Visit note: heavy robot arm for leased handling cells

The customer leases complete handling cells to pipe works and other heavy plants. Each cell needs a six-axis robot arm on its own stand, with a gripper for coils of plastic pipe. Cells run three shifts, change users every few months and get knocked. They want 300 a year. It is a premium product: a day of standstill costs them more than a dearer machine, though price still counts.

What they need:
- 600 kg at the tool flange, with the load's centre up to 200 mm beyond the flange face, anywhere in reach.
- At least 2,500 mm from the base's turning axis to the wrist centre.
- Half a turn of the base each way. Half a turn with a coil in 3.5 s.
- Return to a taught point within 0.5 mm.
- Tool face to ISO 9409-1-200-12-M16, as other tools go on between leases.
- Coils of about 100 kg, 1,440 mm outside and 360 mm wide, with eyes from 920 to 980 mm. A coil must not drop if air or power fails, and no axis may sink.

Site:
- Conveyors and fences are laid out for a robot whose foot stands 1,000 mm above the floor. The floor plate may take 1,400 by 1,300 mm.
- Robot, stand and gripper together stay under 4 t, for the cranes that tenants have.
- Supply is 400 V three-phase and air at 6 bar. The control cabinet stands apart and isn't ours.
- Indoor halls with dust and splashes: IP54.

The wrist takes the knocks. Their fitters want to exchange it on site within half a shift, without opening the rest of the arm.

## Design

**What 600 kg asks of each axis**

The load weighs 5.89 kN. I set the lower arm at 1,120 mm and the forearm at 1,285 mm, with its line 250 mm above the elbow and the flange 300 mm beyond the wrist centre. With the load 200 mm further out, its lever about the elbow is √(1.785² + 0.25²) = 1.80 m, so it asks 10.6 kNm. With the wrist bent, J4 and J5 each see 5.89 × 0.5 = 2.9 kNm. These moments size the drives.

**Keeping the elbow's drive off the arm**

The plain layout puts the J3 motor and reducer at the elbow. The shoulder then holds the load at the full 1.12 + 1.80 m, or 17 kNm, and carries the 160 kg drive as well.

I put J3 on the shoulder line and work the forearm through a crank, a link rod and a tail, with crank and tail 750 mm long. In this parallelogram J2 feels the load as if it hung at the elbow: 5.89 × 1.12 = 6.6 kNm. The crank's far end also carries two cast-steel counterweights, which roughly balance the forearm. J3 is then left with the load's 10.6 kNm, against a reducer rated 11.

The price is that J2 and J3 limit each other. Crank and lower arm must stay between 40° and 159°, with a polyurethane buffer just past each end. The reach is still 2,830 mm.

**Holding up the lower arm**

Load, forearm, wrist and the arm's own share come to about 1,600 kg at the elbow, so J2 would hold 1,600 × 9.81 × 1.12 = 17.6 kNm when level. A dead weight 0.8 m behind the shoulder would need 1.4 t to take 11 kNm of that. Gas cylinders are compact, but somebody must check their pressure on a machine that changes hands.

Two spring balancers do it. Each pivots 235 mm above J2 and pulls on the elbow line. Nested springs of 24 and 18 mm wire give about 24 kN when the arm is level, at a lever of 235 × 1,120 / 1,144 = 230 mm: 2 × 24 × 0.23 = 11 kNm. The worst place is not level but near 60° of lean, where gravity asks 15.2 kNm and the springs give 7.5. J2 holds the remaining 7.7, against a rating of 9.

**Drives that take knocks**

All six joints use bought cycloidal reducers with their own main bearings. A spur pair ahead of each main reducer brings the total to about 300:1 and moves the motor off the axis. A 4,000 rpm motor then gives 80°/s, and its 48 Nm gives 48 × 300 × 0.8 = 11.5 kNm. Spring brakes of 60 Nm hold 18 kNm at J2 and J3.

**Three motors behind, three axes in front**

Three wrist motors weigh 93 kg. Out at the wrist centre they would add 93 × 9.81 × 1.285 = 1.2 kNm to J3, which has 0.4 left. They sit behind the elbow instead and drive three shafts of 60, 40 and 20 mm, one inside the other. Bevel pairs in the wrist pass the motion to J5 and J6.

The 20 mm shaft turns at 2,000 rpm. Held only at its ends, 1.4 m apart, it would whirl at about 1,300 rpm. A bronze bush at mid-length halves the span and raises that fourfold.

**The rod and its pins**

At full stretch the rod's lever shrinks to 750 × sin 159° = 269 mm. J3's peak of 22.5 kNm plus about 4 from the counterweights then puts up to 100 kN in the rod. Its I section, about 1,850 mm² where two fixture holes cross the web, sees 54 MPa. The pins are worse off: 100 kN at 40 mm from the tail's face bends a 50 mm pin to 330 MPa. They are drawn in tempered 42CrMo4, which leaves too little margin and has to give way to the stronger steel named at the end.

**Iron for the links**

Base, turret, arms, crank, rod and wrist housings are sand-cast ductile iron. At 300 a year patterns pay, and one casting replaces a welded box that needs many plates, stress relief and the same milling afterwards. The process asks for 1.2° of draft, 3 mm of stock on most machined faces, and openings through which the cores are held and cleared. Strength doesn't set the walls: 500 mm ahead of the elbow the load bends the 12 mm wall to about 12 MPa. Stiffness and sound metal do.

Pins, spacers and flanges are turned. Spur gears are hobbed and case hardened. The pedestal is 8 mm sheet bent into two L-shaped walls and welded between 25 mm plates.

**Half a turn each way**

A fixed stop would cost J1 the width of the stop itself. Here the turret's dog pushes a post that slides 60 mm each way in a guide. That covers half the dog and the post's radius, 30 + 25 mm, so J1 passes 180° both ways.

The cables rise through J1 in a steel tube with 70 mm acetal bushes and twist over half a metre. Those for the wrist motors pass close to the J2 line, run up a channel in the lower arm, and enter the tail to come out beside their motors. Ahead of the elbow only the tool's hose runs outside, along the forearm. Four D cells keep the encoders' count when the supply is off.

**Holding a coil without air**

A single hook would let the coil swing. Four fingers spread in its eye instead, each on a roller guide with a 50 mm air cylinder. At 6 bar the upper pair is pulled out to its end, with 0.99 kN each, and carries; the lower pair is pushed out with 1.18 kN each and clamps, so eyes from 900 to 990 mm fit. Check valves at the cylinders trap the air if the supply fails, bistable valves stay as they are without power, and lips 100 mm across keep the coil from sliding off.

**Building and exchanging**

1. The J1 reducer goes on the base, then its centre gear, then the turret. The J1 motor follows, as it covers two of the turret's 22 screws.
2. Lower arm and crank are joined on a crossed roller bearing and lowered between the turret's cheeks. Reducers, shoulder plates and motors enter from the sides.
3. Upper arm, elbow pins, rod and counterweights follow, then the nested shafts and the wrist.
4. The balancers arrive closed.

The wrist is a closed unit on sliding splines. Twelve M10 screws, reached from behind the forearm's nose, free it while the shafts stay in the arm.

**Check against the brief**

- 600 kg, centre 200 mm out: not shown yet. J2 holds 7.7 of 9 kNm. J3 holds 10.6 of 11, the tightest. J4 and J5 each hold 2.9 plus roughly 0.2 for the hand, of 3.4. J1's tilting moment is about 41 kNm by estimate, of 44. All but J2 pass by less than a tenth on guessed masses. These must be worked out part by part before release, and a joint that then falls short needs a larger reducer, and a larger motor where its own gives too little.
- Reach: met, 2,830 mm against 2,500.
- Half a turn each way: met. Time with a coil: 2.25 s at 80°/s plus about 0.6 s to start and stop, so 2.9 s; to be tested.
- Return within 0.5 mm: to be tested.
- Tool face: met, twelve M16 on 200 mm and a 125 mm pilot.
- Coils: met for eyes of 920 to 980 mm; fingers 380 mm long take the width. Holding without air or power: to be tested.
- No sinking: met on paper. The brakes hold 18 kNm at J2 and J3, 35 × 180 = 6.3 at J4 and J5, and 35 × 101 = 3.5 at J6.
- Foot height: met, 1,000 mm. Floor plate: met, 1,250 by 1,160 mm of 1,400 by 1,300, though the small cabinet on the pedestal overhangs it by about 100 mm, which makes 1,260.
- Mass: 3.52 t as specified. A rough sum over all the parts comes nearer 3.9 t, so the limit of 4 t is to be tested on the scales.
- Supply: met, 400 V and 6 bar.
- IP54 and wrist exchange in half a shift: to be tested.
- Three shifts and knocks: no life is shown. That of reducers, bearings, springs and rod pins has to be calculated for the cell's cycle, and the wrist tested under blows.
- Price: not costed.

I see three weak spots, and two of them need a change. The tool hose bends tighter than usual near the far ends of J4 and J6, so those axes need limits in the cell, still to be derived from the hose's smallest allowed bend before release. The balancers' outer springs are welded in, so a worn unit is replaced whole. Even with the arm upright it pulls with about 8 kN, so each balancer needs a lock that holds its rod drawn out while the unit comes off or goes on. The rod's pin in the tail has a margin of only about 1.4 against yielding at the drive's peak. If it breaks, the forearm drops with its load, so this pin and its twin in the crank must be of tempered 30CrNiMo8, a dearer steel that yields at least 1.38 times as high: 1.4 × 1.38 = 1.9.

**Open points**

The model that follows has neither change yet, and both hold up its release:
- the steel of the rod's two pins
- the lock on the balancers, whose grip has to be tested at full spring force

Three calculations hold it up too:
- the load on each joint, from the masses of the parts
- the limits of J4 and J6 that spare the tool hose
- the life of reducers, bearings, springs and rod pins

design.py (build123d, millimetres) builds the pieces and their assembly, and ends with product, the parts list, where each made piece names the folder of its shop programs. Its other words: bodies: what moves as one, the first standing still; joins: how the copies of a body hold; joints: a tree, each at 0 in the pose drawn; stops: copies that meet at the end of a range; loops: pins that close a linkage; couples: gears, screws, belts and cables; springs: their two ends; order: each copy with the way it comes from, and how far; show: about six seconds of the product at work; stands: false if it is held, hung or bolted down; mounted: what a wall, door or bench holds; yearly: how many are made in a year; spec: the ratings, loads, sizes and flows of such a product; drives: what moves each axis; tools: tool points with their payload; harnesses: wires and cables with their ends, holds and runs, cut to length. Part 1 of 5:

FILE: design.py
"""Six-axis robot for 600 kg with a parallel link, on its pedestal, with a gripper for pipe coils."""
import math
from collections import defaultdict, namedtuple
from contextlib import contextmanager
from functools import cache

from build123d import *


# ---------------------------------------------------------------- skeleton
PEDESTAL_H = 1000
SHOULDER_X, SHOULDER_Z = 410, 940
ARM_L, ELBOW_OFFSET, FOREARM_L, FLANGE_L = 1120, 250, 1285, 300
CRANK_L, ROD_Y = 750, 150
BALANCER_Y, BALANCER_Z = 378, 235
J1, J2, J3, J4, J5, J6 = -26, 54, -36.5, 12, 43.5, 48
PAYLOAD_KG = 600
J2_RANGE, J3_RANGE, FOLD_RANGE = (-64, 90), (-130, 30), (-50, 69)  # the fold of the parallelogram is J2 + J3; at its upper end the reach is 2830

# ---------------------------------------------------------------- shop sizes
DRAFT, STOCK, LEAD_IN = 1.2, 3, 0.8
EDGE_BREAK = 0.4  # on cut edges that a hand meets
SLIP = 0.04  # off the shaft
SNUG = 0.02
RING_FIT = 0.02  # the interference of a turning bearing ring
SHIM_T = 0.5  # chosen at assembly, 0.2 to 0.8
NIPPLE_THREAD = 7
BUFFER_D, BUFFER_H, OVERRUN = 80, 40, 1  # a buffer is met about this many degrees past its limit
PITCH = {3: 0.5, 4: 0.7, 5: 0.8, 6: 1, 8: 1.25, 10: 1.5, 12: 1.75, 16: 2, 20: 2.5, 24: 3}
CLEAR = {3: 3.4, 4: 4.5, 5: 5.5, 6: 6.6, 8: 9, 10: 11, 12: 13.5, 16: 17.5, 20: 22, 24: 25}
HEAD = {3: (5.5, 2.5), 4: (7, 3), 5: (8.5, 4), 6: (10, 5), 8: (13, 6), 10: (16, 8), 12: (18, 10), 16: (24, 14), 20: (30, 17)}  # ISO 4762: head, key
SINK = {6: 11, 8: 15, 10: 18, 12: 20, 16: 26, 20: 33}
WAY = {"+X": (1, 0, 0), "-X": (-1, 0, 0), "+Y": (0, 1, 0), "-Y": (0, -1, 0), "+Z": (0, 0, 1), "-Z": (0, 0, -1)}
UP = (Align.CENTER, Align.CENTER, Align.MIN)
Dowel = namedtuple("Dowel", "d length shank")  # shank: the length that is pressed in
PLATE_DOWEL, WEIGHT_DOWEL = Dowel(10, 30, 14), Dowel(20, 50, 30)


def tight(d):
    """The interference of a press fit between ground faces: twice IT6, or more."""
    return round(0.02 + 0.0004 * d, 2)


# ---------------------------------------------------------------- sketching helpers
def polar(r, angle):
    return r * math.cos(math.radians(angle)), r * math.sin(math.radians(angle))


def ring(r, count, first=0):
    return [polar(r, first + 360 * k / count) for k in range(count)]


def grid(x, y):
    return [(x, y), (-x, y), (-x, -y), (x, -y)]


def rect(x0, x1, y0, y1, r=0):
    return [(x0, y0, r), (x1, y0, r), (x1, y1, r), (x0, y1, r)]


def tilted(corners, angle, about=(0, 0)):
    """Corners turned about the origin, which is then moved to `about`."""
    return [(*tuple(Vector(x, y).rotate(Axis.Z, angle) + Vector(*about))[:2], r) for x, y, r in corners]


def bends(corners, inset=0):
    """For corners (x, y, radius), moved in by inset: where each corner's arc starts, its middle and its end."""
    points = [Vector(c[0], c[1]) for c in corners]
    hand = math.copysign(1, sum(a.cross(b).Z for a, b in zip(points, points[1:] + points[:1])))
    rows = []
    for k, (point, corner) in enumerate(zip(points, corners)):
        a, b = (point - points[k - 1]).normalized(), (points[(k + 1) % len(points)] - point).normalized()
        turn = math.atan2(a.cross(b).Z, a.dot(b))
        point += Vector(0, 0, hand).cross(a + b) * (inset / (1 + a.dot(b)))
        radius = max(corner[2] - inset * math.copysign(1, turn * hand), 0.4) if len(corner) > 2 and corner[2] else 0
        rows.append((point, a, b, abs(turn), radius * math.tan(abs(turn) / 2)))
    room = [min(1, 0.99 * (p[0] - q[0]).length / max(p[4] + q[4], 1e-9)) for p, q in zip(rows, rows[1:] + rows[:1])]
    arcs = []
    for k, (point, a, b, turn, reach) in enumerate(rows):
        reach *= min(room[k - 1], room[k])
        arcs.append((point - a * reach, point + (b - a).normalized() * reach * math.tan(turn / 4) if reach else None, point + b * reach))
    return arcs


def outline(corners, inset=0):
    """The face inside a polygon with rounded corners."""
    arcs, sides = bends(corners, inset), []
    for (start, middle, end), following in zip(arcs, arcs[1:] + arcs[:1]):
        if middle is not None:
            sides.append(Edge.make_three_point_arc(start, middle, end))
        sides.append(Edge.make_line(end, following[0]))
    face = Face(Wire(sides))
    return face if face.normal_at().Z > 0 else outline(corners[::-1], inset)


def point_on(way, level, spot=(0, 0)):
    """A spot on the plane square to way: (y, z) for X, (x, z) for Y, (x, y) for Z."""
    at = list(spot)
    at.insert("XYZ".index(way[1]), level)
    return Vector(*at)


def facing(way, level=0, spot=(0, 0)):
    return Location(Plane(point_on(way, level, spot), x_dir=(0, 1, 0) if way[1] == "X" else (1, 0, 0), z_dir=WAY[way]))


def turned(profile):
    """Corners (r, z, radius) revolved about Z."""
    with BuildPart() as part:
        with BuildSketch(Plane.XZ):
            add(outline(profile))
        revolve(axis=Axis.Z)
    return part.part


def prism(corners, axis, start, end, edge=0):
    """Corners drawn straight along an axis, with a radius round both ends."""
    plane, sign = {"X": (Plane.YZ, 1), "Y": (Plane.XZ, -1), "Z": (Plane.XY, 1)}[axis]
    with BuildPart() as part:
        extrude(plane.offset(sign * start) * outline(corners), amount=end - start, dir=WAY["+" + axis])
        if edge:
            rims = part.edges().group_by(Axis((0, 0, 0), WAY["+" + axis]))
            fillet(rims[0] + rims[-1], edge)
    return part.part


def drafted(corners, height, edge=0, draft=DRAFT):
    """Corners drawn up from z = 0 with draft, and a radius round the top."""
    with BuildPart() as part:
        with BuildSketch():
            add(outline(corners))
        extrude(amount=height, taper=draft)
        if edge:
            fillet(part.edges().group_by(Axis.Z)[-1], edge)
    return part.part


def hanging(corners, top, height, edge=0, draft=DRAFT):
    return Pos(0, 0, top) * Rot(180, 0, 0) * drafted([(x, -y, r) for x, y, r in corners], height, edge, draft)


def pad(corners, start, end, edge=0, draft=DRAFT):
    """Corners (x, z) drawn along Y from start to end, with draft."""
    if end > start:
        return Pos(0, start, 0) * Rot(-90, 0, 0) * drafted([(c[0], -c[1], *c[2:]) for c in corners], end - start, edge, draft)
    return Pos(0, start, 0) * Rot(90, 0, 0) * drafted(corners, start - end, edge, draft)


def slab(corners, y0, parting, y1, edge=0):
    """Corners (x, z) drawn both ways from the parting."""
    return pad(corners, parting, y0, edge) + pad(corners, parting, y1, edge)


def boss(way, spot, d, start, end, edge=3, draft=3):
    height = abs(end - start)
    return facing(way, start, spot) * turned([(0, 0), (d / 2 + height * math.tan(math.radians(draft)), 0), (d / 2, height, edge), (0, height)])


def lofted(sections):
    with BuildPart() as part:
        loft(sections)
    return part.part


def stairs(start, steps):
    ends = [start] + [z for _, z in steps]
    return [(d / 2, z) for k, (d, _) in enumerate(steps) for z in ends[k:k + 2]]


def stepped(start, outside, inside=None, lead=LEAD_IN):
    """The profile of a turned piece from steps (diameter, end), with a lead-in on every outer corner."""
    return broken(stairs(start, outside) + stairs(start, inside or [(0, outside[-1][1])])[::-1], lead)


def broken(corners, lead=LEAD_IN):
    """A profile with its square outer corners chamfered."""
    points, profile = [Vector(*c) for c in corners], []
    for k, point in enumerate(points):
        a, b = point - points[k - 1], points[(k + 1) % len(points)] - point
        size = min(lead, a.length / 2.5, b.length / 2.5)
        square = point.X > 0 and a.normalized().cross(b.normalized()).Z > 0.999
        profile += [point - a.normalized() * size, point + b.normalized() * size] if square else [point]
    return [(round(p.X, 3), round(p.Y, 3)) for p in profile]


# ---------------------------------------------------------------- machined features
# Each lies on the plane at `level` that looks along `way`. `free` is the diameter already open (for a collar: the diameter cleared).
Cut = namedtuple("Cut", "kind way level spots d depth free lead")
CENTRE = [(0, 0)]
ABOVE = 8  # a feature clears this much over its plane


def faced(way, level, d, free=0, spots=CENTRE):
    return Cut("face", way, level, spots, d, 0, free, 0)


def seat(way, level, d, depth, free=0, spots=CENTRE, lead=LEAD_IN):
    return Cut("seat", way, level, spots, d, depth, free, lead)


def collar(way, level, d, depth, cleared, spots=CENTRE):
    return Cut("collar", way, level, spots, d, depth, cleared, LEAD_IN)


def drilled(way, level, d, depth, spots=CENTRE):
    return Cut("drill", way, level, spots, d, depth, 0, 0)


def reamed(way, level, d, depth, spots=CENTRE, run_out=2):
    return Cut("ream", way, level, spots, d, depth, 0, run_out)


def sunk(way, level, d, depth, spots=CENTRE):
    return Cut("sink", way, level, spots, d, depth, 0, 0)


def tapped(way, level, m, depth, spots=CENTRE, pitch=0):
    return Cut("tap", way, level, spots, m, depth, 0, pitch or PITCH[m])


def grease_way(way, level, reach, spots, sink=0):
    """A thread for a nipple, and the hole from there to its bearing."""
    return {"grease way": drilled(way, level, 5, reach, spots), "nipple": tapped(way, level, 6, 2 * sink + NIPPLE_THREAD, spots)} | ({"nipple recess": drilled(way, level, 16, sink, spots)} if sink else {})


def pilot_hole(cut):
    """Diameter and full depth of the drill that goes first."""
    if cut.kind == "tap":
        return cut.d - cut.lead, cut.depth + 3 * cut.lead
    return (cut.d - (0.15 if cut.d < 13 else 0.25), cut.depth + cut.lead) if cut.kind == "ream" else (cut.d, cut.depth)


def cutter(cut):
    """What a feature takes away, standing on its own plane."""
    r, floor = cut.d / 2, -cut.depth
    if cut.kind == "collar":
        return turned([(r, floor), (cut.free / 2, floor), (cut.free / 2, ABOVE), (r - cut.lead, ABOVE), (r - cut.lead, 0), (r, -cut.lead)])
    if cut.kind == "seat" and cut.lead:
        return turned([(0, floor), (r, floor), (r, -cut.lead), (r + cut.lead, 0), (r + cut.lead, ABOVE), (0, ABOVE)])
    if cut.kind in ("face", "seat", "sink"):
        return turned(rect(0, r, floor, ABOVE))
    d, depth = pilot_hole(cut)
    wider = [(d / 2, floor)] * (depth > cut.depth) + [(r, floor)] * (d < cut.d)
    return turned([(0, -depth - 0.3 * d), (d / 2, -depth), *wider, (r, ABOVE), (0, ABOVE)])


def places(cut, lift=0):
    return [facing(cut.way, cut.level, spot) * Pos(0, 0, lift) for spot in cut.spots]


def machine(cuts):
    """Takes the features off the part that is being built."""
    tools = []
    for cut in cuts.values():
        tool = cutter(cut)
        tools += [place * tool for place in places(cut)]
    if tools:
        add(tools, mode=Mode.SUBTRACT)


def finished(blank, cuts):
    with BuildPart() as part:
        add(blank)
        machine(cuts)
    return part.part


def threads(cuts):
    return [{"male": False, "d": c.d, "pitch": c.lead, "from": list(a.position), "to": list(b.position)} for c in cuts.values() if c.kind == "tap" for a, b in zip(places(c), places(c, -c.depth))]


# ---------------------------------------------------------------- gearing and motor seats
MODULE, BACKLASH = 2, 0.1
MAIN_PINION_TEETH, J1_GEAR_TEETH, SHOULDER_GEAR_TEETH = 28, 140, 32
WRIST_PINION_TEETH, WRIST_GEAR_TEETH = 52, 78
TRANSFER_TEETH, J6_INPUT_TEETH = 55, 70
BEVEL_MODULE, BEVEL_FACE, J5_BEVEL, J6_BEVEL = 2.5, 18, (27, 81), (20, 64)
SPLINE_MODULE, SPLINE_PLAY = {20: 1, 40: 1, 60: 1.5}, 0.04  # by diameter; sliding splines, ahead of the reducers only
REDUCER_RATIO = {"J1": 60, "Shoulder": 262, "J3": 262, "J4": 120, "J5": 40, "J6": 53}
MOTOR_SQUARE, MOTOR_PILOT, MOTOR_BOLT_R = 174, 114.3, 100
J1_MOTOR_ANGLE = 224
J1_MOTOR_AT = polar(MODULE * (MAIN_PINION_TEETH + J1_GEAR_TEETH) / 2, J1_MOTOR_ANGLE)
SHOULDER_MOTOR_AT = (-MODULE * (MAIN_PINION_TEETH + SHOULDER_GEAR_TEETH) / 2, 0)
WRIST_CENTRES = MODULE * (WRIST_PINION_TEETH + WRIST_GEAR_TEETH) / 2
WRIST_MOTOR_ANGLE = {"J4": 90, "J5": 202, "J6": -22}
WRIST_MOTORS_AT = [polar(WRIST_CENTRES, a) for a in WRIST_MOTOR_ANGLE.values()]
TRANSFER_Y = MODULE * (TRANSFER_TEETH + J6_INPUT_TEETH) / 2
PLUG_M, PLUG_PITCH = 12, 1.5  # DIN 908 grease plugs


def motor_bolts(*centres, first=45):
    return [(x + u, y + v) for x, y in centres for u, v in ring(MOTOR_BOLT_R, 4, first)]


def flank(module, teeth, backlash, addendum=1):
    """One side of an involute tooth, from root to tip, as (radius, angle from the tooth's middle)."""
    pitch_r = module * teeth / 2
    base, root, tip = pitch_r * math.cos(math.radians(20)), pitch_r - 1.25 * module, pitch_r + addendum * module

    def involute(r):
        angle = math.acos(min(base / r, 1))
        return math.tan(angle) - angle
    half = (math.pi * module / 2 - backlash) / (2 * pitch_r) + involute(pitch_r)
    return [(r, math.degrees(half - involute(r))) for r in ([root, base] if base > root + 0.2 else [root]) + [pitch_r, tip]]


def toothed(module, teeth, backlash=BACKLASH, addendum=1):
    """The face of a spur gear, with a tooth on +X."""
    side, rim = flank(module, teeth, backlash, addendum), []
    for k in range(teeth):
        rising, falling = ([polar(r, 360 * k / teeth + hand * a) for r, a in side] for hand in (-1, 1))
        for points in (rising, falling):
            rim += [Edge.make_line(*points[:2])] * (len(points) > 3) + [Edge.make_three_point_arc(*points[-3:])]
        rim += [Edge.make_line(rising[-1], falling[-1]), Edge.make_line(falling[0], polar(side[0][0], 360 * (k + 1) / teeth - side[0][1]))]
    return Face(Wire(rim))


def spline_teeth(d):
    return round(d / SPLINE_MODULE[d]) - 2


def spline_hole(d, start, end):
    """The room for an involute spline of this outside diameter."""
    with BuildPart() as hole:
        extrude(Plane.XY.offset(start) * toothed(SPLINE_MODULE[d], spline_teeth(d), -SPLINE_PLAY, 1.2), amount=end - start)
    return hole.part


def spline_gaps(d, start, end):
    with BuildPart() as gaps:
        with BuildSketch(Plane.XY.offset(start)):
            Circle(d / 2 + 1)
            add(toothed(SPLINE_MODULE[d], spline_teeth(d), 0), mode=Mode.SUBTRACT)
        extrude(amount=end - start)
    return gaps.part


# ---------------------------------------------------------------- base
BASE_TOP, BASE_FOOT, BASE_REAR, BASE_DECK = 225, 35, -400, 180
BASE_PLAN = [(425, -265, 30), (425, 265, 30), (265, 425, 30), (-265, 425, 30), (-410, 265, 30), (-410, -265, 30), (-265, -425, 30), (265, -425, 30)]
BASE_CONE = [(0, 20), (375, 20), (375, BASE_FOOT - 1), (343, BASE_FOOT + 1, 18), (268, 200, 30), (262, BASE_TOP + STOCK), (0, BASE_TOP + STOCK)]
BASE_ROOM = [(0, -40), (352, -40), (252, BASE_DECK, 20), (0, BASE_DECK)]
BASE_WINDOW = rect(-100, 100, 42, 165, 20)  # behind the connector box
BASE_DRAIN = rect(-16, 16, -20, 10, 6)  # lets water out at the front
J1_SEAT_Z, TUBE_D, TUBE_BORE = 220, 90, 80
STOP_AT, STOP_BOLTS, STOP_TRAVEL = (-350, 0, 200), grid(24, 112), 60
BOX_BOLTS = [(y, 105 + z) for y, z in grid(118, 55)]
POCKET_Y, POCKET_HOLES = 404, [(-64, 122), (64, 122)]
BASE_CUTS = {
    "sole": faced("-Z", 0, 1020, 640),
    "top": faced("+Z", BASE_TOP, 540, 350),
    "reducer pilot": seat("+Z", BASE_TOP, 360, BASE_TOP - J1_SEAT_Z, 80),
    "tube flange": seat("+Z", J1_SEAT_Z, 120, 8, 80),
    "tube bore": seat("+Z", J1_SEAT_Z - 8, TUBE_D, 34, 80),
    "reducer bolts": tapped("+Z", J1_SEAT_Z, 16, 26, ring(150, 12)),
    "drains": drilled("+Z", BASE_TOP, 10, 60, ring(212, 4, 45)),
    "anchors": drilled("+Z", BASE_FOOT, 24, 45, grid(365, 225) + grid(225, 380)),
    "anchor faces": sunk("+Z", BASE_FOOT, 46, 2, grid(365, 225) + grid(225, 380)),
    "stop face": faced("+Z", STOP_AT[2], 130, 0, [(STOP_AT[0], y) for y in (-105, -35, 35, 105)]),
    "stop bolts": tapped("+Z", STOP_AT[2], 16, 24, [(STOP_AT[0] + x, y) for x, y in STOP_BOLTS]),
    "box bolts": tapped("-X", BASE_REAR, 8, 18, BOX_BOLTS),
    "right pocket holes": tapped("-Y", -POCKET_Y, 10, 12, POCKET_HOLES),
    "left pocket holes": tapped("+Y", POCKET_Y, 10, 12, POCKET_HOLES),
}


def base_room():
    with BuildPart() as room:
        add(turned(BASE_ROOM))
        add(prism(rect(-66, 66, -384, 384, 20), "Z", -40, 144, 12))
        add(prism(BASE_WINDOW, "X", BASE_REAR - 40, -150))
        add(prism(BASE_DRAIN, "X", 300, 440))
        Cylinder(40, BASE_TOP + 40, align=UP)
    return room.part


def base_skin():
    with BuildPart() as skin:
        add(Pos(0, 0, -STOCK) * drafted(BASE_PLAN, BASE_FOOT + STOCK, 5))
        add(turned(BASE_CONE))
        add(Pos(0, 0, 20) * drafted(rect(-88, 88, -406, 406, 18), 142, 10))  # side pockets
        add(Pos(0, 0, 20) * drafted(rect(-408, -180, -140, 140, 16), 182, 8))  # cable tunnel
        rib = lofted([Pos(0, 0, 20) * outline(rect(230, 462, -16, 16, 10)), Pos(0, 0, 196) * outline(rect(230, 285, -11, 11, 8))])
        with PolarLocations(0, 4, 45):
            add(rib)
        split(bisect_by=Plane.YZ.offset(BASE_REAR))
    return skin.part


def make_base():
    with BuildPart() as base:
        add(base_skin())
        add(base_room(), mode=Mode.SUBTRACT)
        machine(BASE_CUTS)
    return base.part


# ---------------------------------------------------------------- turret
TURRET_SEAT, TURRET_FLOOR, DOME_TOP, J1_MOTOR_Z = 305, 366, 450, 470
CHEEK_IN, CHEEK_OUT, CHEEK_SEAT, CHEEK_BORE = 262, 298, 300, 440
SKIRT_X, SKIRT_R, SKIRT_WALL = -45, 302, 20
SHOULDER_AT = [(SHOULDER_X, SHOULDER_Z)]
CHEEK_FRONT = [(-380, 306, 20), (185, 306, 20), (200, 338, 12), (345, 378, 120), (555, 575, 400), (690, 875, 278), (690, 1220, 278), (268, 1220, 278)]
RIGHT_CHEEK = CHEEK_FRONT + [(30, 935, 60), (-18, 915, 25), (-112, 520, 85), (-380, 520, 20)]
LEFT_CHEEK = CHEEK_FRONT + [(95, 1013, 200), (-50, 905, 300), (-215, 640, 300), (-290, 420, 40), (-380, 400, 20)]
TURRET_ROOM = [(-420, TURRET_FLOOR, 25), (246, TURRET_FLOOR, 10), (262, 385, 10), (298, 388, 60), (520, 600, 25), (800, 600, 25), (800, 1300, 25), (-420, 1300, 25)]
CRANK_NOTCH = [(-190, 600), (-60, 400, 25), (228, 400, 20), (228, 600)]
J1_BOLT_R = 228
J1_BOLTS = [polar(J1_BOLT_R, a) for a in (*range(185, 110, -10), *range(60, -60, -10))]  # clear of the cheeks and the motor
J1_LONG_BOLTS = [polar(J1_BOLT_R, J1_MOTOR_ANGLE + a) for a in (-20, 20)]  # through the motor's seat, where the right cheek lifts
J1_LONG_SINK = 36
SLING_BOSSES = [(66, 861), (66, 765)]
FORK_PADS = [(85, 572), (410, 572)]
STOP_DOG = [(318, 385), (318, 262, 6), (378, 262, 6), (378, 274, 6), (485, 274, 5), (485, 288, 5), (372, 300, 20), (366, 420)]
SKIRT_BOSS, SKIRT_BOSS_Y = [(-258, 428)], -238
CHEEK_CLIP = [(285, 580)]
CABLE_HOLE = [(196, 640)]
BACK_STOP_Z, FORWARD_STOP_Z, CRANK_STOP_Z = 900, 650, 382  # the seats of the buffers for J2, back and forward, and for J3
BUFFERS_AT = {BACK_STOP_Z: [(50, -165)], FORWARD_STOP_Z: [(542, -132), (542, -44)], CRANK_STOP_Z: [(-264, 100)]}
MAST_BOLTS, FLOOR_CLIP, DOME_PORTS = [(35, -108), (85, -108)], [(196, 184)], [(-20, 110), (-110, 40)]
TURRET_CUTS = {
    "J1 face": faced("-Z", TURRET_SEAT, 524, 390),
    "J1 pilot": seat("-Z", TURRET_SEAT, 410, 14, 396),
    "J1 long bolts": drilled("+Z", J1_MOTOR_Z - J1_LONG_SINK, CLEAR[16], 134, J1_LONG_BOLTS),
    "J1 long heads": sunk("+Z", J1_MOTOR_Z, SINK[16], J1_LONG_SINK, J1_LONG_BOLTS),
    "J1 bolts": drilled("+Z", TURRET_FLOOR, CLEAR[16], 66, J1_BOLTS),
    "J1 heads": sunk("+Z", TURRET_FLOOR, SINK[16], 2, J1_BOLTS),
    "drains": drilled("+Z", TURRET_FLOOR, 10, 64, [(-290, 10), (-195, 195), (170, 222), (170, -222)]),
    "motor face": faced("+Z", J1_MOTOR_Z, 248, 100, [J1_MOTOR_AT]),
    "motor pilot": seat("+Z", J1_MOTOR_Z, MOTOR_PILOT, 8, 100, [J1_MOTOR_AT]),
    "motor bolts": tapped("+Z", J1_MOTOR_Z, 12, 26, motor_bolts(J1_MOTOR_AT, first=J1_MOTOR_ANGLE + 45)),
    "seal seat": seat("+Z", J1_MOTOR_Z, 110, J1_MOTOR_Z - DOME_TOP + 13, 94, lead=0),
    "grease ports": tapped("+Z", DOME_TOP, PLUG_M, 32, DOME_PORTS, PLUG_PITCH),
    "grease faces": sunk("+Z", DOME_TOP, 24, 1, DOME_PORTS),
    "mast bolts": tapped("+Z", DOME_TOP, 8, 15, MAST_BOLTS),
    "skirt boss": tapped("-Y", SKIRT_BOSS_Y, PLUG_M, 14, SKIRT_BOSS, PLUG_PITCH),
    "floor clip": tapped("+Z", TURRET_FLOOR, 6, 14, FLOOR_CLIP),
}
for level, spots in BUFFERS_AT.items():
    TURRET_CUTS[f"buffer {level}"] = tapped("+Z", level, 12, 24, spots)
for way, hand in (("-Y", -1), ("+Y", 1)):
    TURRET_CUTS |= {
        "cheek face " + way: faced(way, hand * CHEEK_SEAT, 544, 424, SHOULDER_AT),
        "cheek bore " + way: seat(way, hand * CHEEK_SEAT, CHEEK_BORE, 10, 428, SHOULDER_AT),
        "plate bolts " + way: tapped(way, hand * CHEEK_SEAT, 16, 43, [(SHOULDER_X + x, SHOULDER_Z + z) for a in (8, 25, 42, 56, 70) for x, z in grid(*polar(245, a))]),
        "sling eyes " + way: tapped(way, hand * (CHEEK_OUT + 10), 12, 50, SLING_BOSSES[1:]),
        "cover eyes " + way: tapped(way, hand * (CHEEK_OUT + 10), 12, 24, SLING_BOSSES[:1]),
        "cheek clip " + way: tapped(way, hand * (CHEEK_OUT + 5), 6, 14, CHEEK_CLIP),
        "bracket holes " + way: tapped(way, hand * CHEEK_OUT, 10, 18, [(x, 430) for x in range(186, 320, 26)]),
        "fork bolts " + way: tapped(way, hand * (CHEEK_OUT + 10), 16, 51, [(x + dx, z) for x, z in FORK_PADS for dx in (-32, 0, 32)]),
    }


def turret_skin():
    with BuildPart() as skin:
        add(pad(RIGHT_CHEEK, 0, -CHEEK_OUT, 10))
        add(pad(LEFT_CHEEK, 0, CHEEK_OUT, 10))
        with BuildSketch():  # the skirt is round at the rear
            with Locations((SKIRT_X + 500, 0)):
                SlotCenterToCenter(1000, 2 * SKIRT_R)
        extrude(amount=1300, mode=Mode.INTERSECT)
        add(boss("-Z", (0, 0), 512, TURRET_FLOOR, TURRET_SEAT - STOCK, 0))  # the ring on the J1 case is solid up to the floor
        add(slab(STOP_DOG, -30, 0, 30, 3))
        add(boss("-Y", SKIRT_BOSS[0], 36, -205, SKIRT_BOSS_Y, 3))
        for way, hand in (("-Y", -1), ("+Y", 1)):
            inside, proud = hand * (CHEEK_OUT - 14), hand * (CHEEK_OUT + 10)
            add(boss(way, SHOULDER_AT[0], 534, inside, hand * (CHEEK_SEAT + STOCK), 0))
            add([boss(way, spot, 40, inside, proud, 4, 12) for spot in SLING_BOSSES])
            add([pad(rect(x - 58, x + 58, z - 28, z + 28, 14), inside, proud, 3, 10) for x, z in FORK_PADS])
            add(pad(rect(245, 325, 540, 620, 12), inside, hand * (CHEEK_OUT + 5), 2, 10))  # for the cable clip
            add(pad(rect(2, 122, 428, 530, 14), proud, hand * (CHEEK_OUT - 6), 3, 15), mode=Mode.SUBTRACT)  # rating plate recess
    return skin.part


def turret_room():
    with BuildPart() as room:
        add(prism(TURRET_ROOM, "Y", -CHEEK_IN, CHEEK_IN, 16))
        with BuildSketch():
            with Locations((SKIRT_X + 500, 0)):
                SlotCenterToCenter(1000, 2 * (SKIRT_R - SKIRT_WALL))
        extrude(amount=1400, mode=Mode.INTERSECT)
        add(prism(CRANK_NOTCH, "X", -420, -150))
        add(boss("+Z", (0, 0), 336, 350, DOME_TOP, 16, 5), mode=Mode.SUBTRACT)  # over the centre gear
        add(boss("+Z", J1_MOTOR_AT, 232, 355, J1_MOTOR_Z + STOCK, 0, 2), mode=Mode.SUBTRACT)
        add(prism(rect(-280, -122, BACK_STOP_Z - 34, BACK_STOP_Z, 6), "X", 6, 94, 4), mode=Mode.SUBTRACT)  # stop lug
        add(prism([(-276, 690, 12), (-126, 868, 12), (-126, BACK_STOP_Z - 12, 6), (-276, BACK_STOP_Z - 12, 6)], "X", 32, 68, 4), mode=Mode.SUBTRACT)  # its gusset
        add(prism(rect(498, 620, -178, 2, 20), "Z", 540, FORWARD_STOP_Z, 3), mode=Mode.SUBTRACT)
        add(boss("+Z", BUFFERS_AT[CRANK_STOP_Z][0], BUFFER_D + 4, 350, CRANK_STOP_Z, 2), mode=Mode.SUBTRACT)
        add(facing("+Y", -350, SHOULDER_AT[0]) * turned(rect(0, 214, 0, 700)))
        add(facing("+Y", -350, CABLE_HOLE[0]) * prism(rect(-22, 22, -30, 30, 14), "Z", 0, 700))
    return room.part


def gear_room():
    with BuildPart() as room:
        add(turned([(0, 270), (198, 270), (198, 340, 10), (150, 345, 10), (150, 422, 6), (47, 422), (47, 480), (0, 480)]))
        add(Pos(*J1_MOTOR_AT) * turned([(0, 330), (64, 330, 6), (64, 440), (54, 452), (54, 500), (0, 500)]))
    return room.part


def make_turret():
    with BuildPart() as turret:
        add(turret_skin())
        add(turret_room(), mode=Mode.SUBTRACT)
        add(gear_room(), mode=Mode.SUBTRACT)
        machine(TURRET_CUTS)
    return turret.part


# ---------------------------------------------------------------- shoulder plates: z = 0 lies on the cheek
PLATE_RIM, PLATE_CROWN, PLATE_MOTOR, PLATE_BOSS, PLATE_BACK = 20, 30, 28, 54, -5
PLATE_BOLTS = [(x - SHOULDER_X, z - SHOULDER_Z) for x, z in TURRET_CUTS["plate bolts -Y"].spots]
CARRIER_BOLTS = [polar(150, group + step) for group in (0, 108, 252) for step in (-22, -11, 0, 11, 22)] + [polar(120, a) for a in (-14, 0, 14)]
PLATE_EYES, PLATE_PORTS, PINION_WAY = [polar(180, 42), polar(180, -42)], [(72, 30), (72, -30)], 70
JOURNAL_D, PIN_SEAT_D = 40, 48


def plate_cuts(hand):
    """hand: 1 for the right plate, -1 for the left; the balancer's pin goes into the upper boss."""
    pin = [(0, hand * BALANCER_Z)]
    return {
        "spigot face": faced("-Z", -8, 456, 330),
        "spigot": collar("-Z", -8, CHEEK_BORE - SLIP, 8, 590),
        "carrier pilot": seat("-Z", -8, 340, 8 + PLATE_BACK),
        "pin head": seat("-Z", -8, 56, 15, 0, pin, 0),
        "motor face": seat("+Z", PLATE_CROWN, 236, PLATE_CROWN - PLATE_MOTOR, PINION_WAY, [SHOULDER_MOTOR_AT], 0),
        "motor pilot": seat("+Z", PLATE_MOTOR, MOTOR_PILOT, 8, PINION_WAY, [SHOULDER_MOTOR_AT]),
        "motor bolts": tapped("+Z", PLATE_MOTOR, 12, 20, motor_bolts(SHOULDER_MOTOR_AT)),
        "boss face": faced("+Z", PLATE_BOSS, 104, 0, pin),
        "pin bore": seat("+Z", PLATE_BOSS, PIN_SEAT_D, 50, 0, pin),
        "rim bolts": drilled("+Z", PLATE_RIM, CLEAR[16], 28, PLATE_BOLTS),
        "rim heads": sunk("+Z", PLATE_RIM, 28, 2, PLATE_BOLTS),
        "carrier bolts": drilled("+Z", PLATE_CROWN, CLEAR[16], 44, CARRIER_BOLTS),
        "carrier heads": sunk("+Z", PLATE_CROWN, SINK[16], 10, CARRIER_BOLTS),
        "sling eyes": tapped("+Z", PLATE_CROWN, 16, 22, PLATE_EYES),
        "grease ports": tapped("+Z", PLATE_CROWN, PLUG_M, 40, PLATE_PORTS, PLUG_PITCH),
        "grease faces": sunk("+Z", PLATE_CROWN, 24, 1, PLATE_PORTS),
    }


def plate_casting(hand):
    with BuildPart() as plate:
        add(turned([(0, -8 - STOCK), (223, -8 - STOCK), (224, -STOCK), (266, -STOCK), (265, PLATE_RIM, 4), (218, PLATE_RIM, 10), (202, PLATE_CROWN, 10), (0, PLATE_CROWN)]))
        add(boss("+Z", (0, hand * BALANCER_Z), 94, -STOCK, PLATE_BOSS + STOCK, 0))
        add(boss("+Z", (0, -hand * BALANCER_Z), 96, -STOCK, 42, 5))
        add([boss(way, SHOULDER_MOTOR_AT, PINION_WAY, start, -STOCK, 0) for way, start in (("+Z", -20), ("-Z", 40))], mode=Mode.SUBTRACT)
    return plate.part


def make_right_shoulder_plate():
    return finished(plate_casting(1), plate_cuts(1))


def make_left_shoulder_plate():
    return finished(plate_casting(-1), plate_cuts(-1))


# ---------------------------------------------------------------- lower arm: J2 at the origin, the elbow up Z
HUB_R, HUB_FACE, HUB_PILOT, HUB_BOLTS = 232, 190, 356, ring(200, 20, 9)
EAR_IN, EAR_OUT, EAR_BORE = 126, 200, 100
CROSS_ROLLER, CROSS_ROLLER_Y, HUB_SEAL = (200, 260, 25), 48, (210, 240, 15)
CROSS_ROLLER_END = CROSS_ROLLER_Y + CROSS_ROLLER[2]
PRESSER_D, INNER_PRESSER_BOLTS, OUTER_PRESSER_BOLTS = 298, ring(88, 12), ring(139, 12, 15)
ELBOW_AT = [(0, ARM_L)]
ELBOW_PIN_BOLTS = ring(70, 8, 22.5)
ARM_WALL = 16
# z, rear, front, right, left, corner radius
ARM_ROWS = [(40, -175, 205, -178, 14, 30), (170, -158, 238, -180, 14, 30), (300, -142, 262, -182, 36, 36), (430, -136, 280, -184, 105, 48), (560, -135, 286, -186, 155, 55),
            (690, -133, 280, -187, 180, 58), (820, -128, 258, -187, 187, 58), (950, -118, 218, -186, 186, 55), (1070, -104, 162, -184, 184, 48), (1180, -72, 72, -180, 180, 36)]
# The channel's left side follows the skin, so that its wall is even up to the ear.
CHANNEL_SIDES = [(-122, -300, 20), (-15, -300, 20), (-15, 240, 150), (110, 520, 200), (146, 660, 200), (150, 760, 100), (150, 940, 30), (EAR_IN, 990, 30), (EAR_IN, 1300, 20),
                 (-EAR_IN, 1300, 20), (-EAR_IN, 990, 30), (-150, 940, 30), (-150, 270, 100), (-122, 150, 100)]  # (y, z)
CHANNEL_X = 80
CHANNEL_FLOOR = [(-320, -280), (330, -280), (330, -200), (CHANNEL_X, -10, 120), (CHANNEL_X, 720, 300), (125, 985, 20), (330, 880), (330, 1280), (-320, 1280)]  # (x, z)
ARM_BRIDGE = rect(-200, -112, 280, 540, 10)  # ties the channel's two sides
STRETCH_STOP_X, STRETCH_STOP_AT, FOLD_STOP_X, FOLD_STOP_Z = -138, (66, 450), 285, 96  # the parallelogram's buffers: on the bridge for the tail, and under the forearm
# Cast pads that meet the buffers squarely: corners (x, z), right end, left end
STOP_PADS = [(tilted(rect(-405, -315, BACK_STOP_Z + BUFFER_H - SHOULDER_Z, 62, 6), J2_RANGE[0] - OVERRUN), -176, 16),
             (tilted(rect(86, 182, FORWARD_STOP_Z + BUFFER_H - SHOULDER_Z, -200, 6), J2_RANGE[1] + OVERRUN), -174, 10),
             (rect(STRETCH_STOP_X, -118, STRETCH_STOP_AT[1] - 48, STRETCH_STOP_AT[1] + 48, 6), -16, 108),
             (tilted(rect(FOLD_STOP_X - 45, FOLD_STOP_X + 45, 22, FOLD_STOP_Z - BUFFER_H, 6), FOLD_RANGE[0] - OVERRUN, ELBOW_AT[0]), -50, 50)]
ARM_BOX = [(CHANNEL_X + ARM_WALL, 270, 20), (330, 270), (330, 855), (138, 955, 15), (CHANNEL_X + ARM_WALL, 718, 280)]
HUB_CORE = [(170, -66, 12), (206, 40, 60), (212, 170, 60), (232, 320, 10), (CHANNEL_X + ARM_WALL + 2, 320, 10), (CHANNEL_X + ARM_WALL + 2, 0, 100)]
ARM_WINDOWS = [(10, 500), (30, 690)]  # (y, z) of the core's prints
ARM_CLIPS = [(-84, 250), (-36, 600)]
ARM_CUTS = {
    "hub face": faced("-Y", -HUB_FACE, 470, 326),
    "reducer pilot": seat("-Y", -HUB_FACE, HUB_PILOT, 12, 326),
    "reducer bolts": tapped("-Y", -HUB_FACE, 12, 26, HUB_BOLTS),
    "spigot face": faced("+Y", CROSS_ROLLER_END, 230, 120),
    "spigot": collar("+Y", CROSS_ROLLER_END, CROSS_ROLLER[0], CROSS_ROLLER[2], 236),
    "seal track": collar("+Y", CROSS_ROLLER_Y, HUB_SEAL[0], 20, 246),
    "presser bolts": tapped("+Y", CROSS_ROLLER_END, 8, 17, INNER_PRESSER_BOLTS),
    "buffer": tapped("-X", STRETCH_STOP_X, 12, 30, [STRETCH_STOP_AT]),
    "clip bolts": tapped("-X", CHANNEL_X, 6, 21, ARM_CLIPS),
}
for way, hand in (("-Y", -1), ("+Y", 1)):
    ARM_CUTS |= {
        "sling holes " + way: drilled(way, hand * 186, 18, 160, [(-40, 420), (-40, 860), (30, 640)]),
        "ear face " + way: faced(way, hand * EAR_OUT, 196, 88, ELBOW_AT),
        "ear bore " + way: seat(way, hand * EAR_OUT, EAR_BORE, EAR_OUT - EAR_IN + 2, 90, ELBOW_AT),
        "pin bolts " + way: tapped(way, hand * EAR_OUT, 12, 28, [(x, ARM_L + z) for x, z in ELBOW_PIN_BOLTS]),
    }


def arm_body(inset=0):
    sections = []
    for z, rear, front, right, left, r in ARM_ROWS:
        corners = [(rear, 0, 60), (rear - 0.04 * right, right, r / 2), (front + 0.08 * right, right, r), (front, 0, 60), (front - 0.08 * left, left, min(r, left / 2)), (rear + 0.04 * left, left, min(r, left) / 2)]
        sections.append(Pos(0, 0, z) * outline(corners, inset) if not inset or left > 2 * inset else None)
    return lofted([s for s in sections if s is not None])


def arm_skin():
    with BuildPart() as skin:
        add(arm_body())
        add(boss("-Y", (0, 0), 2 * HUB_R + 30, 120, 20, 8), mode=Mode.SUBTRACT)  # clears the crank's hub
        add([slab(corners, right, 0, left, 2) for corners, right, left in STOP_PADS])
        top = CROSS_ROLLER_END + STOCK
        add(facing("+Y") * Rot(0, 0, 90) * turned([(0, -HUB_FACE - STOCK), (HUB_R - 5, -HUB_FACE - STOCK), (HUB_R, 0), (HUB_R - 1, 24), (111, 24, 3), (107, top), (77, top), (75, 24, 6), (0, 24)]))
        add(boss("+Y", (0, 0), 326, -200, -134, 3), mode=Mode.SUBTRACT)  # room for the reducer
        add(facing("+Y", 0, ELBOW_AT[0]) * turned([(0, -EAR_OUT - STOCK), (90, -EAR_OUT - STOCK), (92, -192), (108, -190, 12), (113, 0), (108, 190, 12), (92, 192), (90, EAR_OUT + STOCK), (0, EAR_OUT + STOCK)]))
    return skin.part


def arm_channel():
    with BuildPart() as channel:
        add(prism(CHANNEL_SIDES, "X", -340, 350))
        add(prism(CHANNEL_FLOOR, "Y", -200, 200), mode=Mode.INTERSECT)
        add(prism(ARM_BRIDGE, "Y", -200, 200), mode=Mode.SUBTRACT)
        add(prism(STOP_PADS[-1][0], "Y", *STOP_PADS[-1][1:]), mode=Mode.SUBTRACT)
        add(facing("+Y", -250, ELBOW_AT[0]) * turned(rect(0, 45, 0, 500)))
    return channel.part


def arm_room():
    with BuildPart() as room:
        add(arm_body(ARM_WALL))
        add(prism(ARM_BOX, "Y", -200, 200), mode=Mode.INTERSECT)
        add(prism(HUB_CORE, "Y", -200, 200) & prism(CHANNEL_SIDES, "X", 0, 300))
        add([facing("+X", CHANNEL_X - 30, spot) * turned(rect(0, 40, 0, 70)) for spot in ARM_WINDOWS])
    return room.part


def make_lower_arm():
    with BuildPart() as arm:
        add(arm_skin())
        add(arm_channel(), mode=Mode.SUBTRACT)
        add(arm_room(), mode=Mode.SUBTRACT)
        machine(ARM_CUTS)
    return arm.part


# ---------------------------------------------------------------- crank and counterweights: J3 at the origin, the rod's pin toward -X
CRANK_PARTING, CRANK_NEAR, PIVOT_FACE, TIP_Y, ROD_PIN_D = 100, 30, 110, (85, 215), 50
PIVOT_AT, PIVOT_BACK = [(-CRANK_L, 0)], 52
CRANK_WAIST = 213  # the rod passes the hub at full reach
CRANK_WEB = [(-100, 200, 20), (-440, 52, 500), (-720, 62, 20), (-760, -100, 20), (-536, -176, 60), (-100, -150, 20)]
CRANK_TRUSS = [(-770, -108, 12), (-512, -16, 80), (-150, 100, 20), (-120, -162, 20), (-536, -188, 60)]
CRANK_POCKETS = [[(-668, -102, 10), (-512, -44, 18), (-345, -135, 14), (-529, -160, 30)], [(-462, -32, 10), (-240, 42, 12), (-244, -66, 12), (-365, -84, 20)]]
CRANK_KNUCKLE = [(-868, 176, 16), (-755, 128, 60), (-684, 68, 30), (-652, -60, 30), (-738, -116, 30), (-806, -104, 30), (-860, 50, 80)]
WEIGHT_SIDE = [(-1205, -5, 40), (-988, -5, 20), (-930, 80, 20), (-935, 178, 20), (-1031, 224, 40), (-1166, 216, 30), (-1256, 110, 120)]
CRANK_TIP = [(-1203, -3, 40), (-1000, -3, 30), (-822, -118, 20), (-770, -90, 20), (-790, 130, 20), (-935, 174, 20), (-1031, 221, 40), (-1165, 213, 30), (-1253, 110, 120)]
ROD_SWEEP = [(-820, -70, 68), (-725, -70, 68), (-600, -28), (-250, 70), (-70, 196), (-70, 330), (-1180, 330), (-1180, 262), (-820, 0)]
WEIGHT_BOLTS, LEFT_WEIGHT_BOLTS, WEIGHT_DOWELS = [(-1132, 176), (-1132, 60), (-984, 68)], [(-1132, 118), (-1090, 24), (-1006, 24)], [(-1048, 24), (-1088, 162)]
WEIGHT_SEATS, WEIGHT_SEAT_D = [(-1140, 105), (-1012, 105)], 270
LEFT_WEIGHT_SIDE = [(-1160, -5, 40), (-988, -5, 40), (-850, 45, 30), (-850, 320, 40), (-1150, 320, 60), (-1182, 90, 200)]
LEFT_WEIGHT_SEATS = [(-1015 + x, 160 + z) for x, z in grid(80, 80)]
FAR_POCKETS = [[(-1195, 25, 20), (-1154, 25, 16), (-1154, 180, 16), (-1222, 104, 40)], [(-1110, 46, 16), (-1008, 46, 14), (-1008, 80, 14), (-1110, 152, 16)],
               [(-962, 6, 16), (-850, -66, 14), (-850, -14, 18), (-944, 54, 16)],
               [(-730, -88, 14), (-534, -152, 40), (-120, -130, 16), (-120, 160, 16), (-270, 96, 60), (-600, 20, 60), (-730, -30, 14)]]
WEIGHT_Y = (-190, 370)
J3_REAR, HUB_PORT_Z, HUB_PORT = 113, -234, [(0, CROSS_ROLLER_Y + CROSS_ROLLER[2] / 2)]  # the port feeds the groove in the bearing's outer ring
CRANK_CUTS = {
    "hub face": faced("+Y", HUB_FACE, 470, 326),
    "reducer pilot": seat("+Y", HUB_FACE, HUB_PILOT, 12, 326),
    "reducer bolts": tapped("+Y", HUB_FACE, 12, 26, HUB_BOLTS),
    "inner face": faced("-Y", CRANK_NEAR, 470, 236),
    "presser seat": seat("-Y", CRANK_NEAR, PRESSER_D, CROSS_ROLLER_Y - CRANK_NEAR, 236),
    "bearing seat": seat("-Y", CROSS_ROLLER_Y, CROSS_ROLLER[1], CROSS_ROLLER[2], 236),
    "presser bolts": tapped("-Y", CROSS_ROLLER_Y, 8, 17, OUTER_PRESSER_BOLTS),
    "grease way": drilled("-Z", HUB_PORT_Z, PLUG_M - PLUG_PITCH, 105, HUB_PORT),
    "grease port": tapped("-Z", HUB_PORT_Z, PLUG_M, 16, HUB_PORT, PLUG_PITCH),
    "pivot face": faced("+Y", PIVOT_FACE, 90, 0, PIVOT_AT),
    "pin seat": seat("+Y", PIVOT_FACE, ROD_PIN_D, PIVOT_FACE - PIVOT_BACK + 1, 0, PIVOT_AT),
    "pin washer": sunk("-Y", 40, 63, PIVOT_BACK - 40, PIVOT_AT),
    "right weight seat": faced("-Y", TIP_Y[0], WEIGHT_SEAT_D, 0, WEIGHT_SEATS),
    "left weight seat": faced("+Y", TIP_Y[1], WEIGHT_SEAT_D, 0, WEIGHT_SEATS + [(-900, 0)]),
    "right dowels": reamed("-Y", TIP_Y[0], WEIGHT_DOWEL.d, WEIGHT_DOWEL.shank, WEIGHT_DOWELS, 0),
    "left dowels": reamed("+Y", TIP_Y[1], WEIGHT_DOWEL.d, WEIGHT_DOWEL.shank, WEIGHT_DOWELS, 0),
    "weight bolts": drilled("+Y", TIP_Y[1], CLEAR[20], 135, WEIGHT_BOLTS),
    "weight heads": sunk("+Y", TIP_Y[1], SINK[20], 24, WEIGHT_BOLTS),
    "left weight bolts": tapped("+Y", TIP_Y[1], 20, 42, LEFT_WEIGHT_BOLTS),
    "sling holes": drilled("+Y", 106, 10, 26, [(-520, -100), (-300, -30)]),
}


def crank_casting():
    with BuildPart() as crank:
        add(slab(CRANK_WEB, 68, CRANK_PARTING, 150, 10))
        add(slab(CRANK_TRUSS, 46, CRANK_PARTING, 132, 6))
        add([pad(pocket, 40, 84, 5, 4) for pocket in CRANK_POCKETS], mode=Mode.SUBTRACT)
        add(slab(CRANK_KNUCKLE, 40, CRANK_PARTING, 205, 10))
        add(slab(CRANK_TIP, TIP_Y[0] - STOCK, CRANK_PARTING, TIP_Y[1] + STOCK))
        add(pad(ROD_SWEEP, 230, PIVOT_FACE - 3), mode=Mode.SUBTRACT)
        add([pad(pocket, TIP_Y[1] + STOCK + 1, 106, 4) for pocket in FAR_POCKETS], mode=Mode.SUBTRACT)
        add(boss("+Y", PIVOT_AT[0], 80, CRANK_PARTING, PIVOT_FACE + STOCK, 0))
        add(boss("+Y", (0, 0), 400, 0, 220, 0, 0), mode=Mode.SUBTRACT)
        add(facing("+Y") * turned([(120, J3_REAR - 3), (119, CRANK_PARTING), (122, CRANK_NEAR - STOCK), (162, CRANK_NEAR - STOCK), (165, 82, 8), (205, 82, 8), (208, CRANK_NEAR - STOCK), (HUB_R - 2, CRANK_NEAR - STOCK), (HUB_R, CRANK_PARTING), (HUB_R - 0.5, 112, 3), (CRANK_WAIST + 2, 112, 4), (CRANK_WAIST, HUB_FACE + STOCK), (166, HUB_FACE + STOCK), (163, J3_REAR - 3, 3)]))
        add(slab(rect(-20, 20, HUB_PORT_Z, -158, 6), 40, CRANK_PARTING, 108, 3))  # carries the grease way
    return crank.part


def make_crank():
    return finished(crank_casting(), CRANK_CUTS)


RIGHT_WEIGHT_CUTS = {"seat": faced("+Y", TIP_Y[0], WEIGHT_SEAT_D, 0, WEIGHT_SEATS), "dowels": reamed("+Y", TIP_Y[0], WEIGHT_DOWEL.d, 24, WEIGHT_DOWELS, 0),
                     "bolts": tapped("+Y", TIP_Y[0], 20, 42, WEIGHT_BOLTS), "sling eyes": tapped("-Y", WEIGHT_Y[0] - 12, 16, 30, WEIGHT_BOLTS)}
LEFT_WEIGHT_CUTS = {"seat": faced("-Y", TIP_Y[1], WEIGHT_SEAT_D, 0, LEFT_WEIGHT_SEATS), "dowels": reamed("-Y", TIP_Y[1], WEIGHT_DOWEL.d, 24, WEIGHT_DOWELS, 0),
                    "bolts": drilled("+Y", WEIGHT_Y[1], CLEAR[20], 160, LEFT_WEIGHT_BOLTS), "heads": sunk("+Y", WEIGHT_Y[1], SINK[20], 50, LEFT_WEIGHT_BOLTS)}
WEIGHT_CORE_AT = (-1076, 116)


def right_weight_casting():
    with BuildPart() as weight:
        add(pad(WEIGHT_SIDE, TIP_Y[0] + STOCK, WEIGHT_Y[0], 8))
        add([boss("-Y", spot, 44, WEIGHT_Y[0] + 2, WEIGHT_Y[0] - 12, 4, 12) for spot in WEIGHT_BOLTS])
    return weight.part


def left_weight_casting():
    return pad(LEFT_WEIGHT_SIDE, TIP_Y[1] - STOCK, WEIGHT_Y[1], 8)

def weight_core():
    return boss("-Y", WEIGHT_CORE_AT, 50, TIP_Y[0] + 40, WEIGHT_Y[0] + 110, 20)  # the wider weight would not feed as a solid block, so it has a core


def make_right_counterweight():
    return finished(right_weight_casting() - weight_core(), RIGHT_WEIGHT_CUTS)


def make_left_counterweight():
    return finished(left_weight_casting(), LEFT_WEIGHT_CUTS)


# ---------------------------------------------------------------- link rod
ROD_EYE_R, ROD_EYE_HALF, ROD_HALF_W, ROD_HALF_T, ROD_SHOULDER = 62, 37, 38, 28, 4
ROD_BEARING = (50, 90, 21.75, 20, 17)  # 30210: bore, outside, width, inner ring, outer ring
ROD_EYES = CENTRE + ELBOW_AT
ROD_BAYS = [(85, 135), (150, 553), (567, 970), (985, 1035)]
ROD_CUTS = {"fixture holes": drilled("+Y", 8, 9, 20, [(x, z) for x in (-12, 12) for z in (110, ARM_L - 110)])}
ROD_CUTS |= grease_way("+X", ROD_EYE_R, 24, ROD_EYES, 3)
for way, hand in (("-Y", -1), ("+Y", 1)):
    ROD_CUTS |= {
        "eye faces " + way: faced(way, hand * ROD_EYE_HALF, 130, 80, ROD_EYES),
        "bearing seats " + way: seat(way, hand * ROD_EYE_HALF, ROD_BEARING[1], ROD_EYE_HALF - ROD_SHOULDER, 80, ROD_EYES),
    }


def rod_casting():
    with BuildPart() as rod:
        add(slab(rect(-ROD_HALF_W, ROD_HALF_W, 44, ARM_L - 44, 6), -ROD_HALF_T, 0, ROD_HALF_T, 4))
        add([pad(rect(-27, 27, low, high, 12), hand * (ROD_HALF_T + 1), hand * 8, 5, 5) for low, high in ROD_BAYS for hand in (-1, 1)], mode=Mode.SUBTRACT)
        side = ROD_EYE_HALF + STOCK
        add([facing("+Y", 0, eye) * turned([(40, 0), (41, -side), (ROD_EYE_R - 1, -side), (ROD_EYE_R, 0), (ROD_EYE_R - 1, side), (41, side)]) for eye in ROD_EYES])
    return rod.part


def make_link_rod():
    return finished(rod_casting(), ROD_CUTS)


# ---------------------------------------------------------------- upper arm: the elbow at the origin, the wrist toward +X
GEARBOX_X, GEAR_FLOOR_X, NOSE_X, UPPER_WALL = -343, -268, 945, 12
BOSS_HALF, TAIL_NEAR, SIDE_PAD_Y = 115, 50, 208
ELBOW_BEARING, ELBOW_SHOULDER = (70, 125, 26.25, 24, 21), 74  # 30214
J4_AT = [(0, ELBOW_OFFSET)]
# x, keel, four corners (y, z) up one side, ridge, corner radius
HOUSING_ROWS = [(GEARBOX_X - STOCK, 52, (98, 56), (202, 172), (202, 305), (78, 454), 458, 30), (-240, 48, (98, 52), (198, 176), (198, 312), (78, 453), 457, 30),
                (-100, 42, (96, 47), (174, 190), (174, 332), (80, 444), 450, 36), (50, 48, (94, 58), (152, 196), (152, 328), (85, 420), 432, 60), (200, 88, (90, 108), (146, 202), (146, 308), (88, 388), 410, 110)]
FOREARM_ROWS = [(350, 143), (500, 140), (650, 136), (780, 133), (880, 133)]  # x, radius
NOSE_R = 161
NOSE = [(0, 795), (125, 795), (138, 830, 40), (NOSE_R, 862, 14), (NOSE_R, NOSE_X + STOCK), (0, NOSE_X + STOCK)]
NOSE_EDGE = [(NOSE_R - EDGE_BREAK - 1, NOSE_X + 1), (NOSE_R + 1, NOSE_X - EDGE_BREAK - 1), (NOSE_R + 1, NOSE_X + 1)]  # broken, as it stands proud of the J4 reducer
ELBOW_BOSS = [(-108, -106, 104), (88, -106, 104), (150, 55, 150), (330, 135, 20), (-108, 135, 20)]
TAIL_SIDE = [(-824, -72, 71), (-690, -72, 71), (-640, -55, 60), (-60, -55, 20), (-60, 80, 20), (-530, 80, 80), (-665, 52, 60), (-715, 72, 50), (-824, 72, 71)]
TAIL_RELIEF = [(-860, TAIL_NEAR + 2), (-668, TAIL_NEAR + 2, 30), (-505, -125), (-860, -125)]  # (x, y)
CABLE_SLOT = rect(-215, 190, -140, 98, 40)
J4_CASE_BOLTS, SHAFT_BEARING = ring(148, 12, 15), (75, 115, 20)  # 6015
NOSE_BOLTS = [(y, ELBOW_OFFSET + z) for y, z in J4_CASE_BOLTS]
MOTOR_PLATE_BOLTS = [(hand * y, z) for hand in (-1, 1) for y, z in ((20, -112), (104, 142), (170, 54), (104, 58))]
MOTOR_PLATE_DOWELS = [(-120, 100), (120, 100)]
TAIL_PIN_BOLTS = ring(45, 8)
TOP_BOSSES = {466: (-232, 0), 412: (812, 0)}  # for clips, by height
OUTLET_AT, OUTLET_BOLTS = (-150, 250), grid(30, 38)
UPPER_CUTS = {
    "gearbox face": faced("-X", GEARBOX_X, 250, 0, [(0, 210), (0, 380), (-120, 210), (120, 210), (-82, 305), (82, 305)]),
    "shaft bearing": seat("-X", GEAR_FLOOR_X, *SHAFT_BEARING[1:], 104, J4_AT),
    "plate bolts": tapped("-X", GEARBOX_X, 10, 22, [(y, ELBOW_OFFSET + z) for y, z in MOTOR_PLATE_BOLTS]),
    "plate dowels": reamed("-X", GEARBOX_X, PLATE_DOWEL.d, 16, [(y, ELBOW_OFFSET + z) for y, z in MOTOR_PLATE_DOWELS], 0),
    "nose face": faced("+X", NOSE_X, 330, 230, J4_AT),
    "reducer pilot": seat("+X", NOSE_X, 250, 12, 240, J4_AT),
    "reducer bolts": drilled("+X", NOSE_X, CLEAR[10], 72, NOSE_BOLTS),
    "reducer heads": drilled("-X", 824, 22, 48, NOSE_BOLTS),  # a spherical washer lies in the drill's cone
    "buffer": tapped("-Z", FOLD_STOP_Z, 12, 26, [(FOLD_STOP_X, 0)]),
    "tail holes": tapped("-Z", -55, 8, 18, [(x, 68) for x in (-310, -276, -242)] + [(x, -68) for x in (-222, -188)]),
    "nose holes": tapped("-Y", -NOSE_R, 8, 14, [(x, ELBOW_OFFSET) for x in (884, 914)]),
    "tail face": faced("+Y", PIVOT_FACE, 130, 0, PIVOT_AT),
    "cap face": faced("-Y", TAIL_NEAR, 130, 0, PIVOT_AT),
    "tail bore": seat("+Y", PIVOT_FACE, ROD_PIN_D, 65, 0, PIVOT_AT),
    "tail clip": tapped("-Z", 36, 6, 14, [(-397, -36)]),
    "side pad": faced("+Y", SIDE_PAD_Y, 100, 0, [(-120, 256)]),  # takes the gate off
    "side clip": tapped("+Y", SIDE_PAD_Y, 6, 14, [(-230, 256)]),
    "top clips": tapped("+Z", 466, 6, 12, [TOP_BOSSES[466]]),
    "nose clip": tapped("+Z", 412, 6, 14, [TOP_BOSSES[412]]),
    "outlet bolts": tapped("-Y", -SIDE_PAD_Y, 6, 14, [(OUTLET_AT[0] + x, OUTLET_AT[1] + z) for x, z in OUTLET_BOLTS]),
    "equipment bolts": tapped("-Y", -162, 6, 14, [(x, z) for x in (20, 120) for z in (236, 284)]),
    "cap bolts": tapped("-Y", TAIL_NEAR, 8, 18, [(x - CRANK_L, z) for x, z in TAIL_PIN_BOLTS]),
} | grease_way("-Z", -104, 44, [(0, -99), (0, 99)])
for way, hand in (("-Y", -1), ("+Y", 1)):
    UPPER_CUTS |= {
        "boss face " + way: faced(way, hand * BOSS_HALF, 160, 110),
        "bearing seat " + way: seat(way, hand * BOSS_HALF, ELBOW_BEARING[1], BOSS_HALF - ELBOW_SHOULDER, 112),
    }


def upper_body(inset=0):
    rows = HOUSING_ROWS[bool(inset):]
    for x, r in FOREARM_ROWS:
        far = r / math.cos(math.radians(18))
        rows = rows + [(x, ELBOW_OFFSET - far, *[(y, ELBOW_OFFSET + z) for y, z in (polar(far, a) for a in (-54, -18, 18, 54))], ELBOW_OFFSET + far, 0.94 * r)]
    return lofted([Plane.YZ.offset(x) * outline([(0, keel, r), *[(y, z, r) for y, z in side], (0, ridge, r), *[(-y, z, r) for y, z in side[::-1]]], inset) for x, keel, *side, ridge, r in rows])


@cache
def upper_skin():
    with BuildPart() as skin:
        add(slab(TAIL_SIDE, -102, 0, PIVOT_FACE - 2, 10))
        add(prism(TAIL_RELIEF, "Z", -120, 120), mode=Mode.SUBTRACT)
        add(boss("-Y", PIVOT_AT[0], 120, 60, TAIL_NEAR - STOCK, 0))
        add(boss("+Y", PIVOT_AT[0], 84, 100, PIVOT_FACE + STOCK, 0))
        add(slab(ELBOW_BOSS, -BOSS_HALF + 3, 0, BOSS_HALF - 3, 14))
        add(upper_body())
        add(facing("+X", 0, J4_AT[0]) * turned(NOSE))
        add([boss("+Z", spot, d, top - 42, top, 2, 8) for (top, spot), d in zip(TOP_BOSSES.items(), (70, 46))])
        add(slab(rect(FOLD_STOP_X - 46, FOLD_STOP_X + 46, FOLD_STOP_Z, 140, 6), -44, 0, 44, 3))
        for way, hand in (("-Y", -1), ("+Y", 1)):
            add(boss(way, (0, 0), 150, hand * 100, hand * (BOSS_HALF + STOCK), 0))
            add(pad(rect(-300, -40, 196, 316, 20), hand * 130, hand * SIDE_PAD_Y, 5, 3))  # for sockets and clips
            add([pad(rect(x - 20, x + 20, 215, 305, 18), hand * 130, hand * 162, 3, 5) for x in (20, 120)])  # equipment pads
    return skin.part


@cache
def upper_room():
    with BuildPart() as room:
        add(prism([(-70, 432, 20), (-180, 304, 20), (-180, 250, 20), (180, 250, 20), (180, 304, 20), (70, 432, 20)], "X", GEARBOX_X + 36, -232))
        add([facing("+X", GEARBOX_X, (y, ELBOW_OFFSET + z)) * turned(rect(0, r, 0, 120)) for r, (y, z) in zip((100, 74, 74, 74), CENTRE + WRIST_MOTORS_AT)], mode=Mode.SUBTRACT)
        add(upper_body(UPPER_WALL))
        add(prism(rect(-300, 205, -140, 112, 50), "Y", -220, 220), mode=Mode.SUBTRACT)
        add(facing("+X", 0, J4_AT[0]) * turned([(0, -390), (86, -390), (86, GEAR_FLOOR_X, 5), (52, GEAR_FLOOR_X), (52, 860), (120, 860), (120, 1000), (0, 1000)]))
        add([facing("+X", -390, (y, ELBOW_OFFSET + z)) * turned([(0, 0), (60, 0), (60, 390 + GEAR_FLOOR_X + 1, 5), (0, 390 + GEAR_FLOOR_X + 1)]) for y, z in WRIST_MOTORS_AT])
    return room.part


def tail_room():
    with BuildPart() as room:
        add(prism([(-520, -84, 25), (-130, -84, 25), (-130, 90, 25), (-680, 90, 16)], "Z", -40, 36, 12))
        add(prism(rect(-326, -190, -76, 76, 20), "Z", 20, 122, 10))
        add(prism(CABLE_SLOT, "Y", -48, 48, 10))
        add(prism(rect(-442, -352, -58, -14, 21), "Z", -90, -20))  # oval window
        add(prism(rect(-512, -400, -30, 30, 25), "Y", 40, 150))  # the cables' way out
        add(facing("+Y", -160) * turned(rect(0, 56, 0, 320)))
    return room.part


def make_upper_arm():
    with BuildPart() as arm:
        add(upper_skin())
        add(upper_room(), mode=Mode.SUBTRACT)
        add(tail_room(), mode=Mode.SUBTRACT)
        machine(UPPER_CUTS)
        add(facing("+X", 0, J4_AT[0]) * turned(NOSE_EDGE), mode=Mode.SUBTRACT)
    return arm.part


# ---------------------------------------------------------------- wrist housing: the wrist's centre at the origin, the forearm toward -X
WRIST_FOOT, DRUM_RIGHT, DRUM_LEFT = -293, -65, 81
WRIST_BEARING, WRIST_BEARING_Y, WRIST_SEAL = (190, 240, 24), 41, (200, 240, 15)  # NCF1838
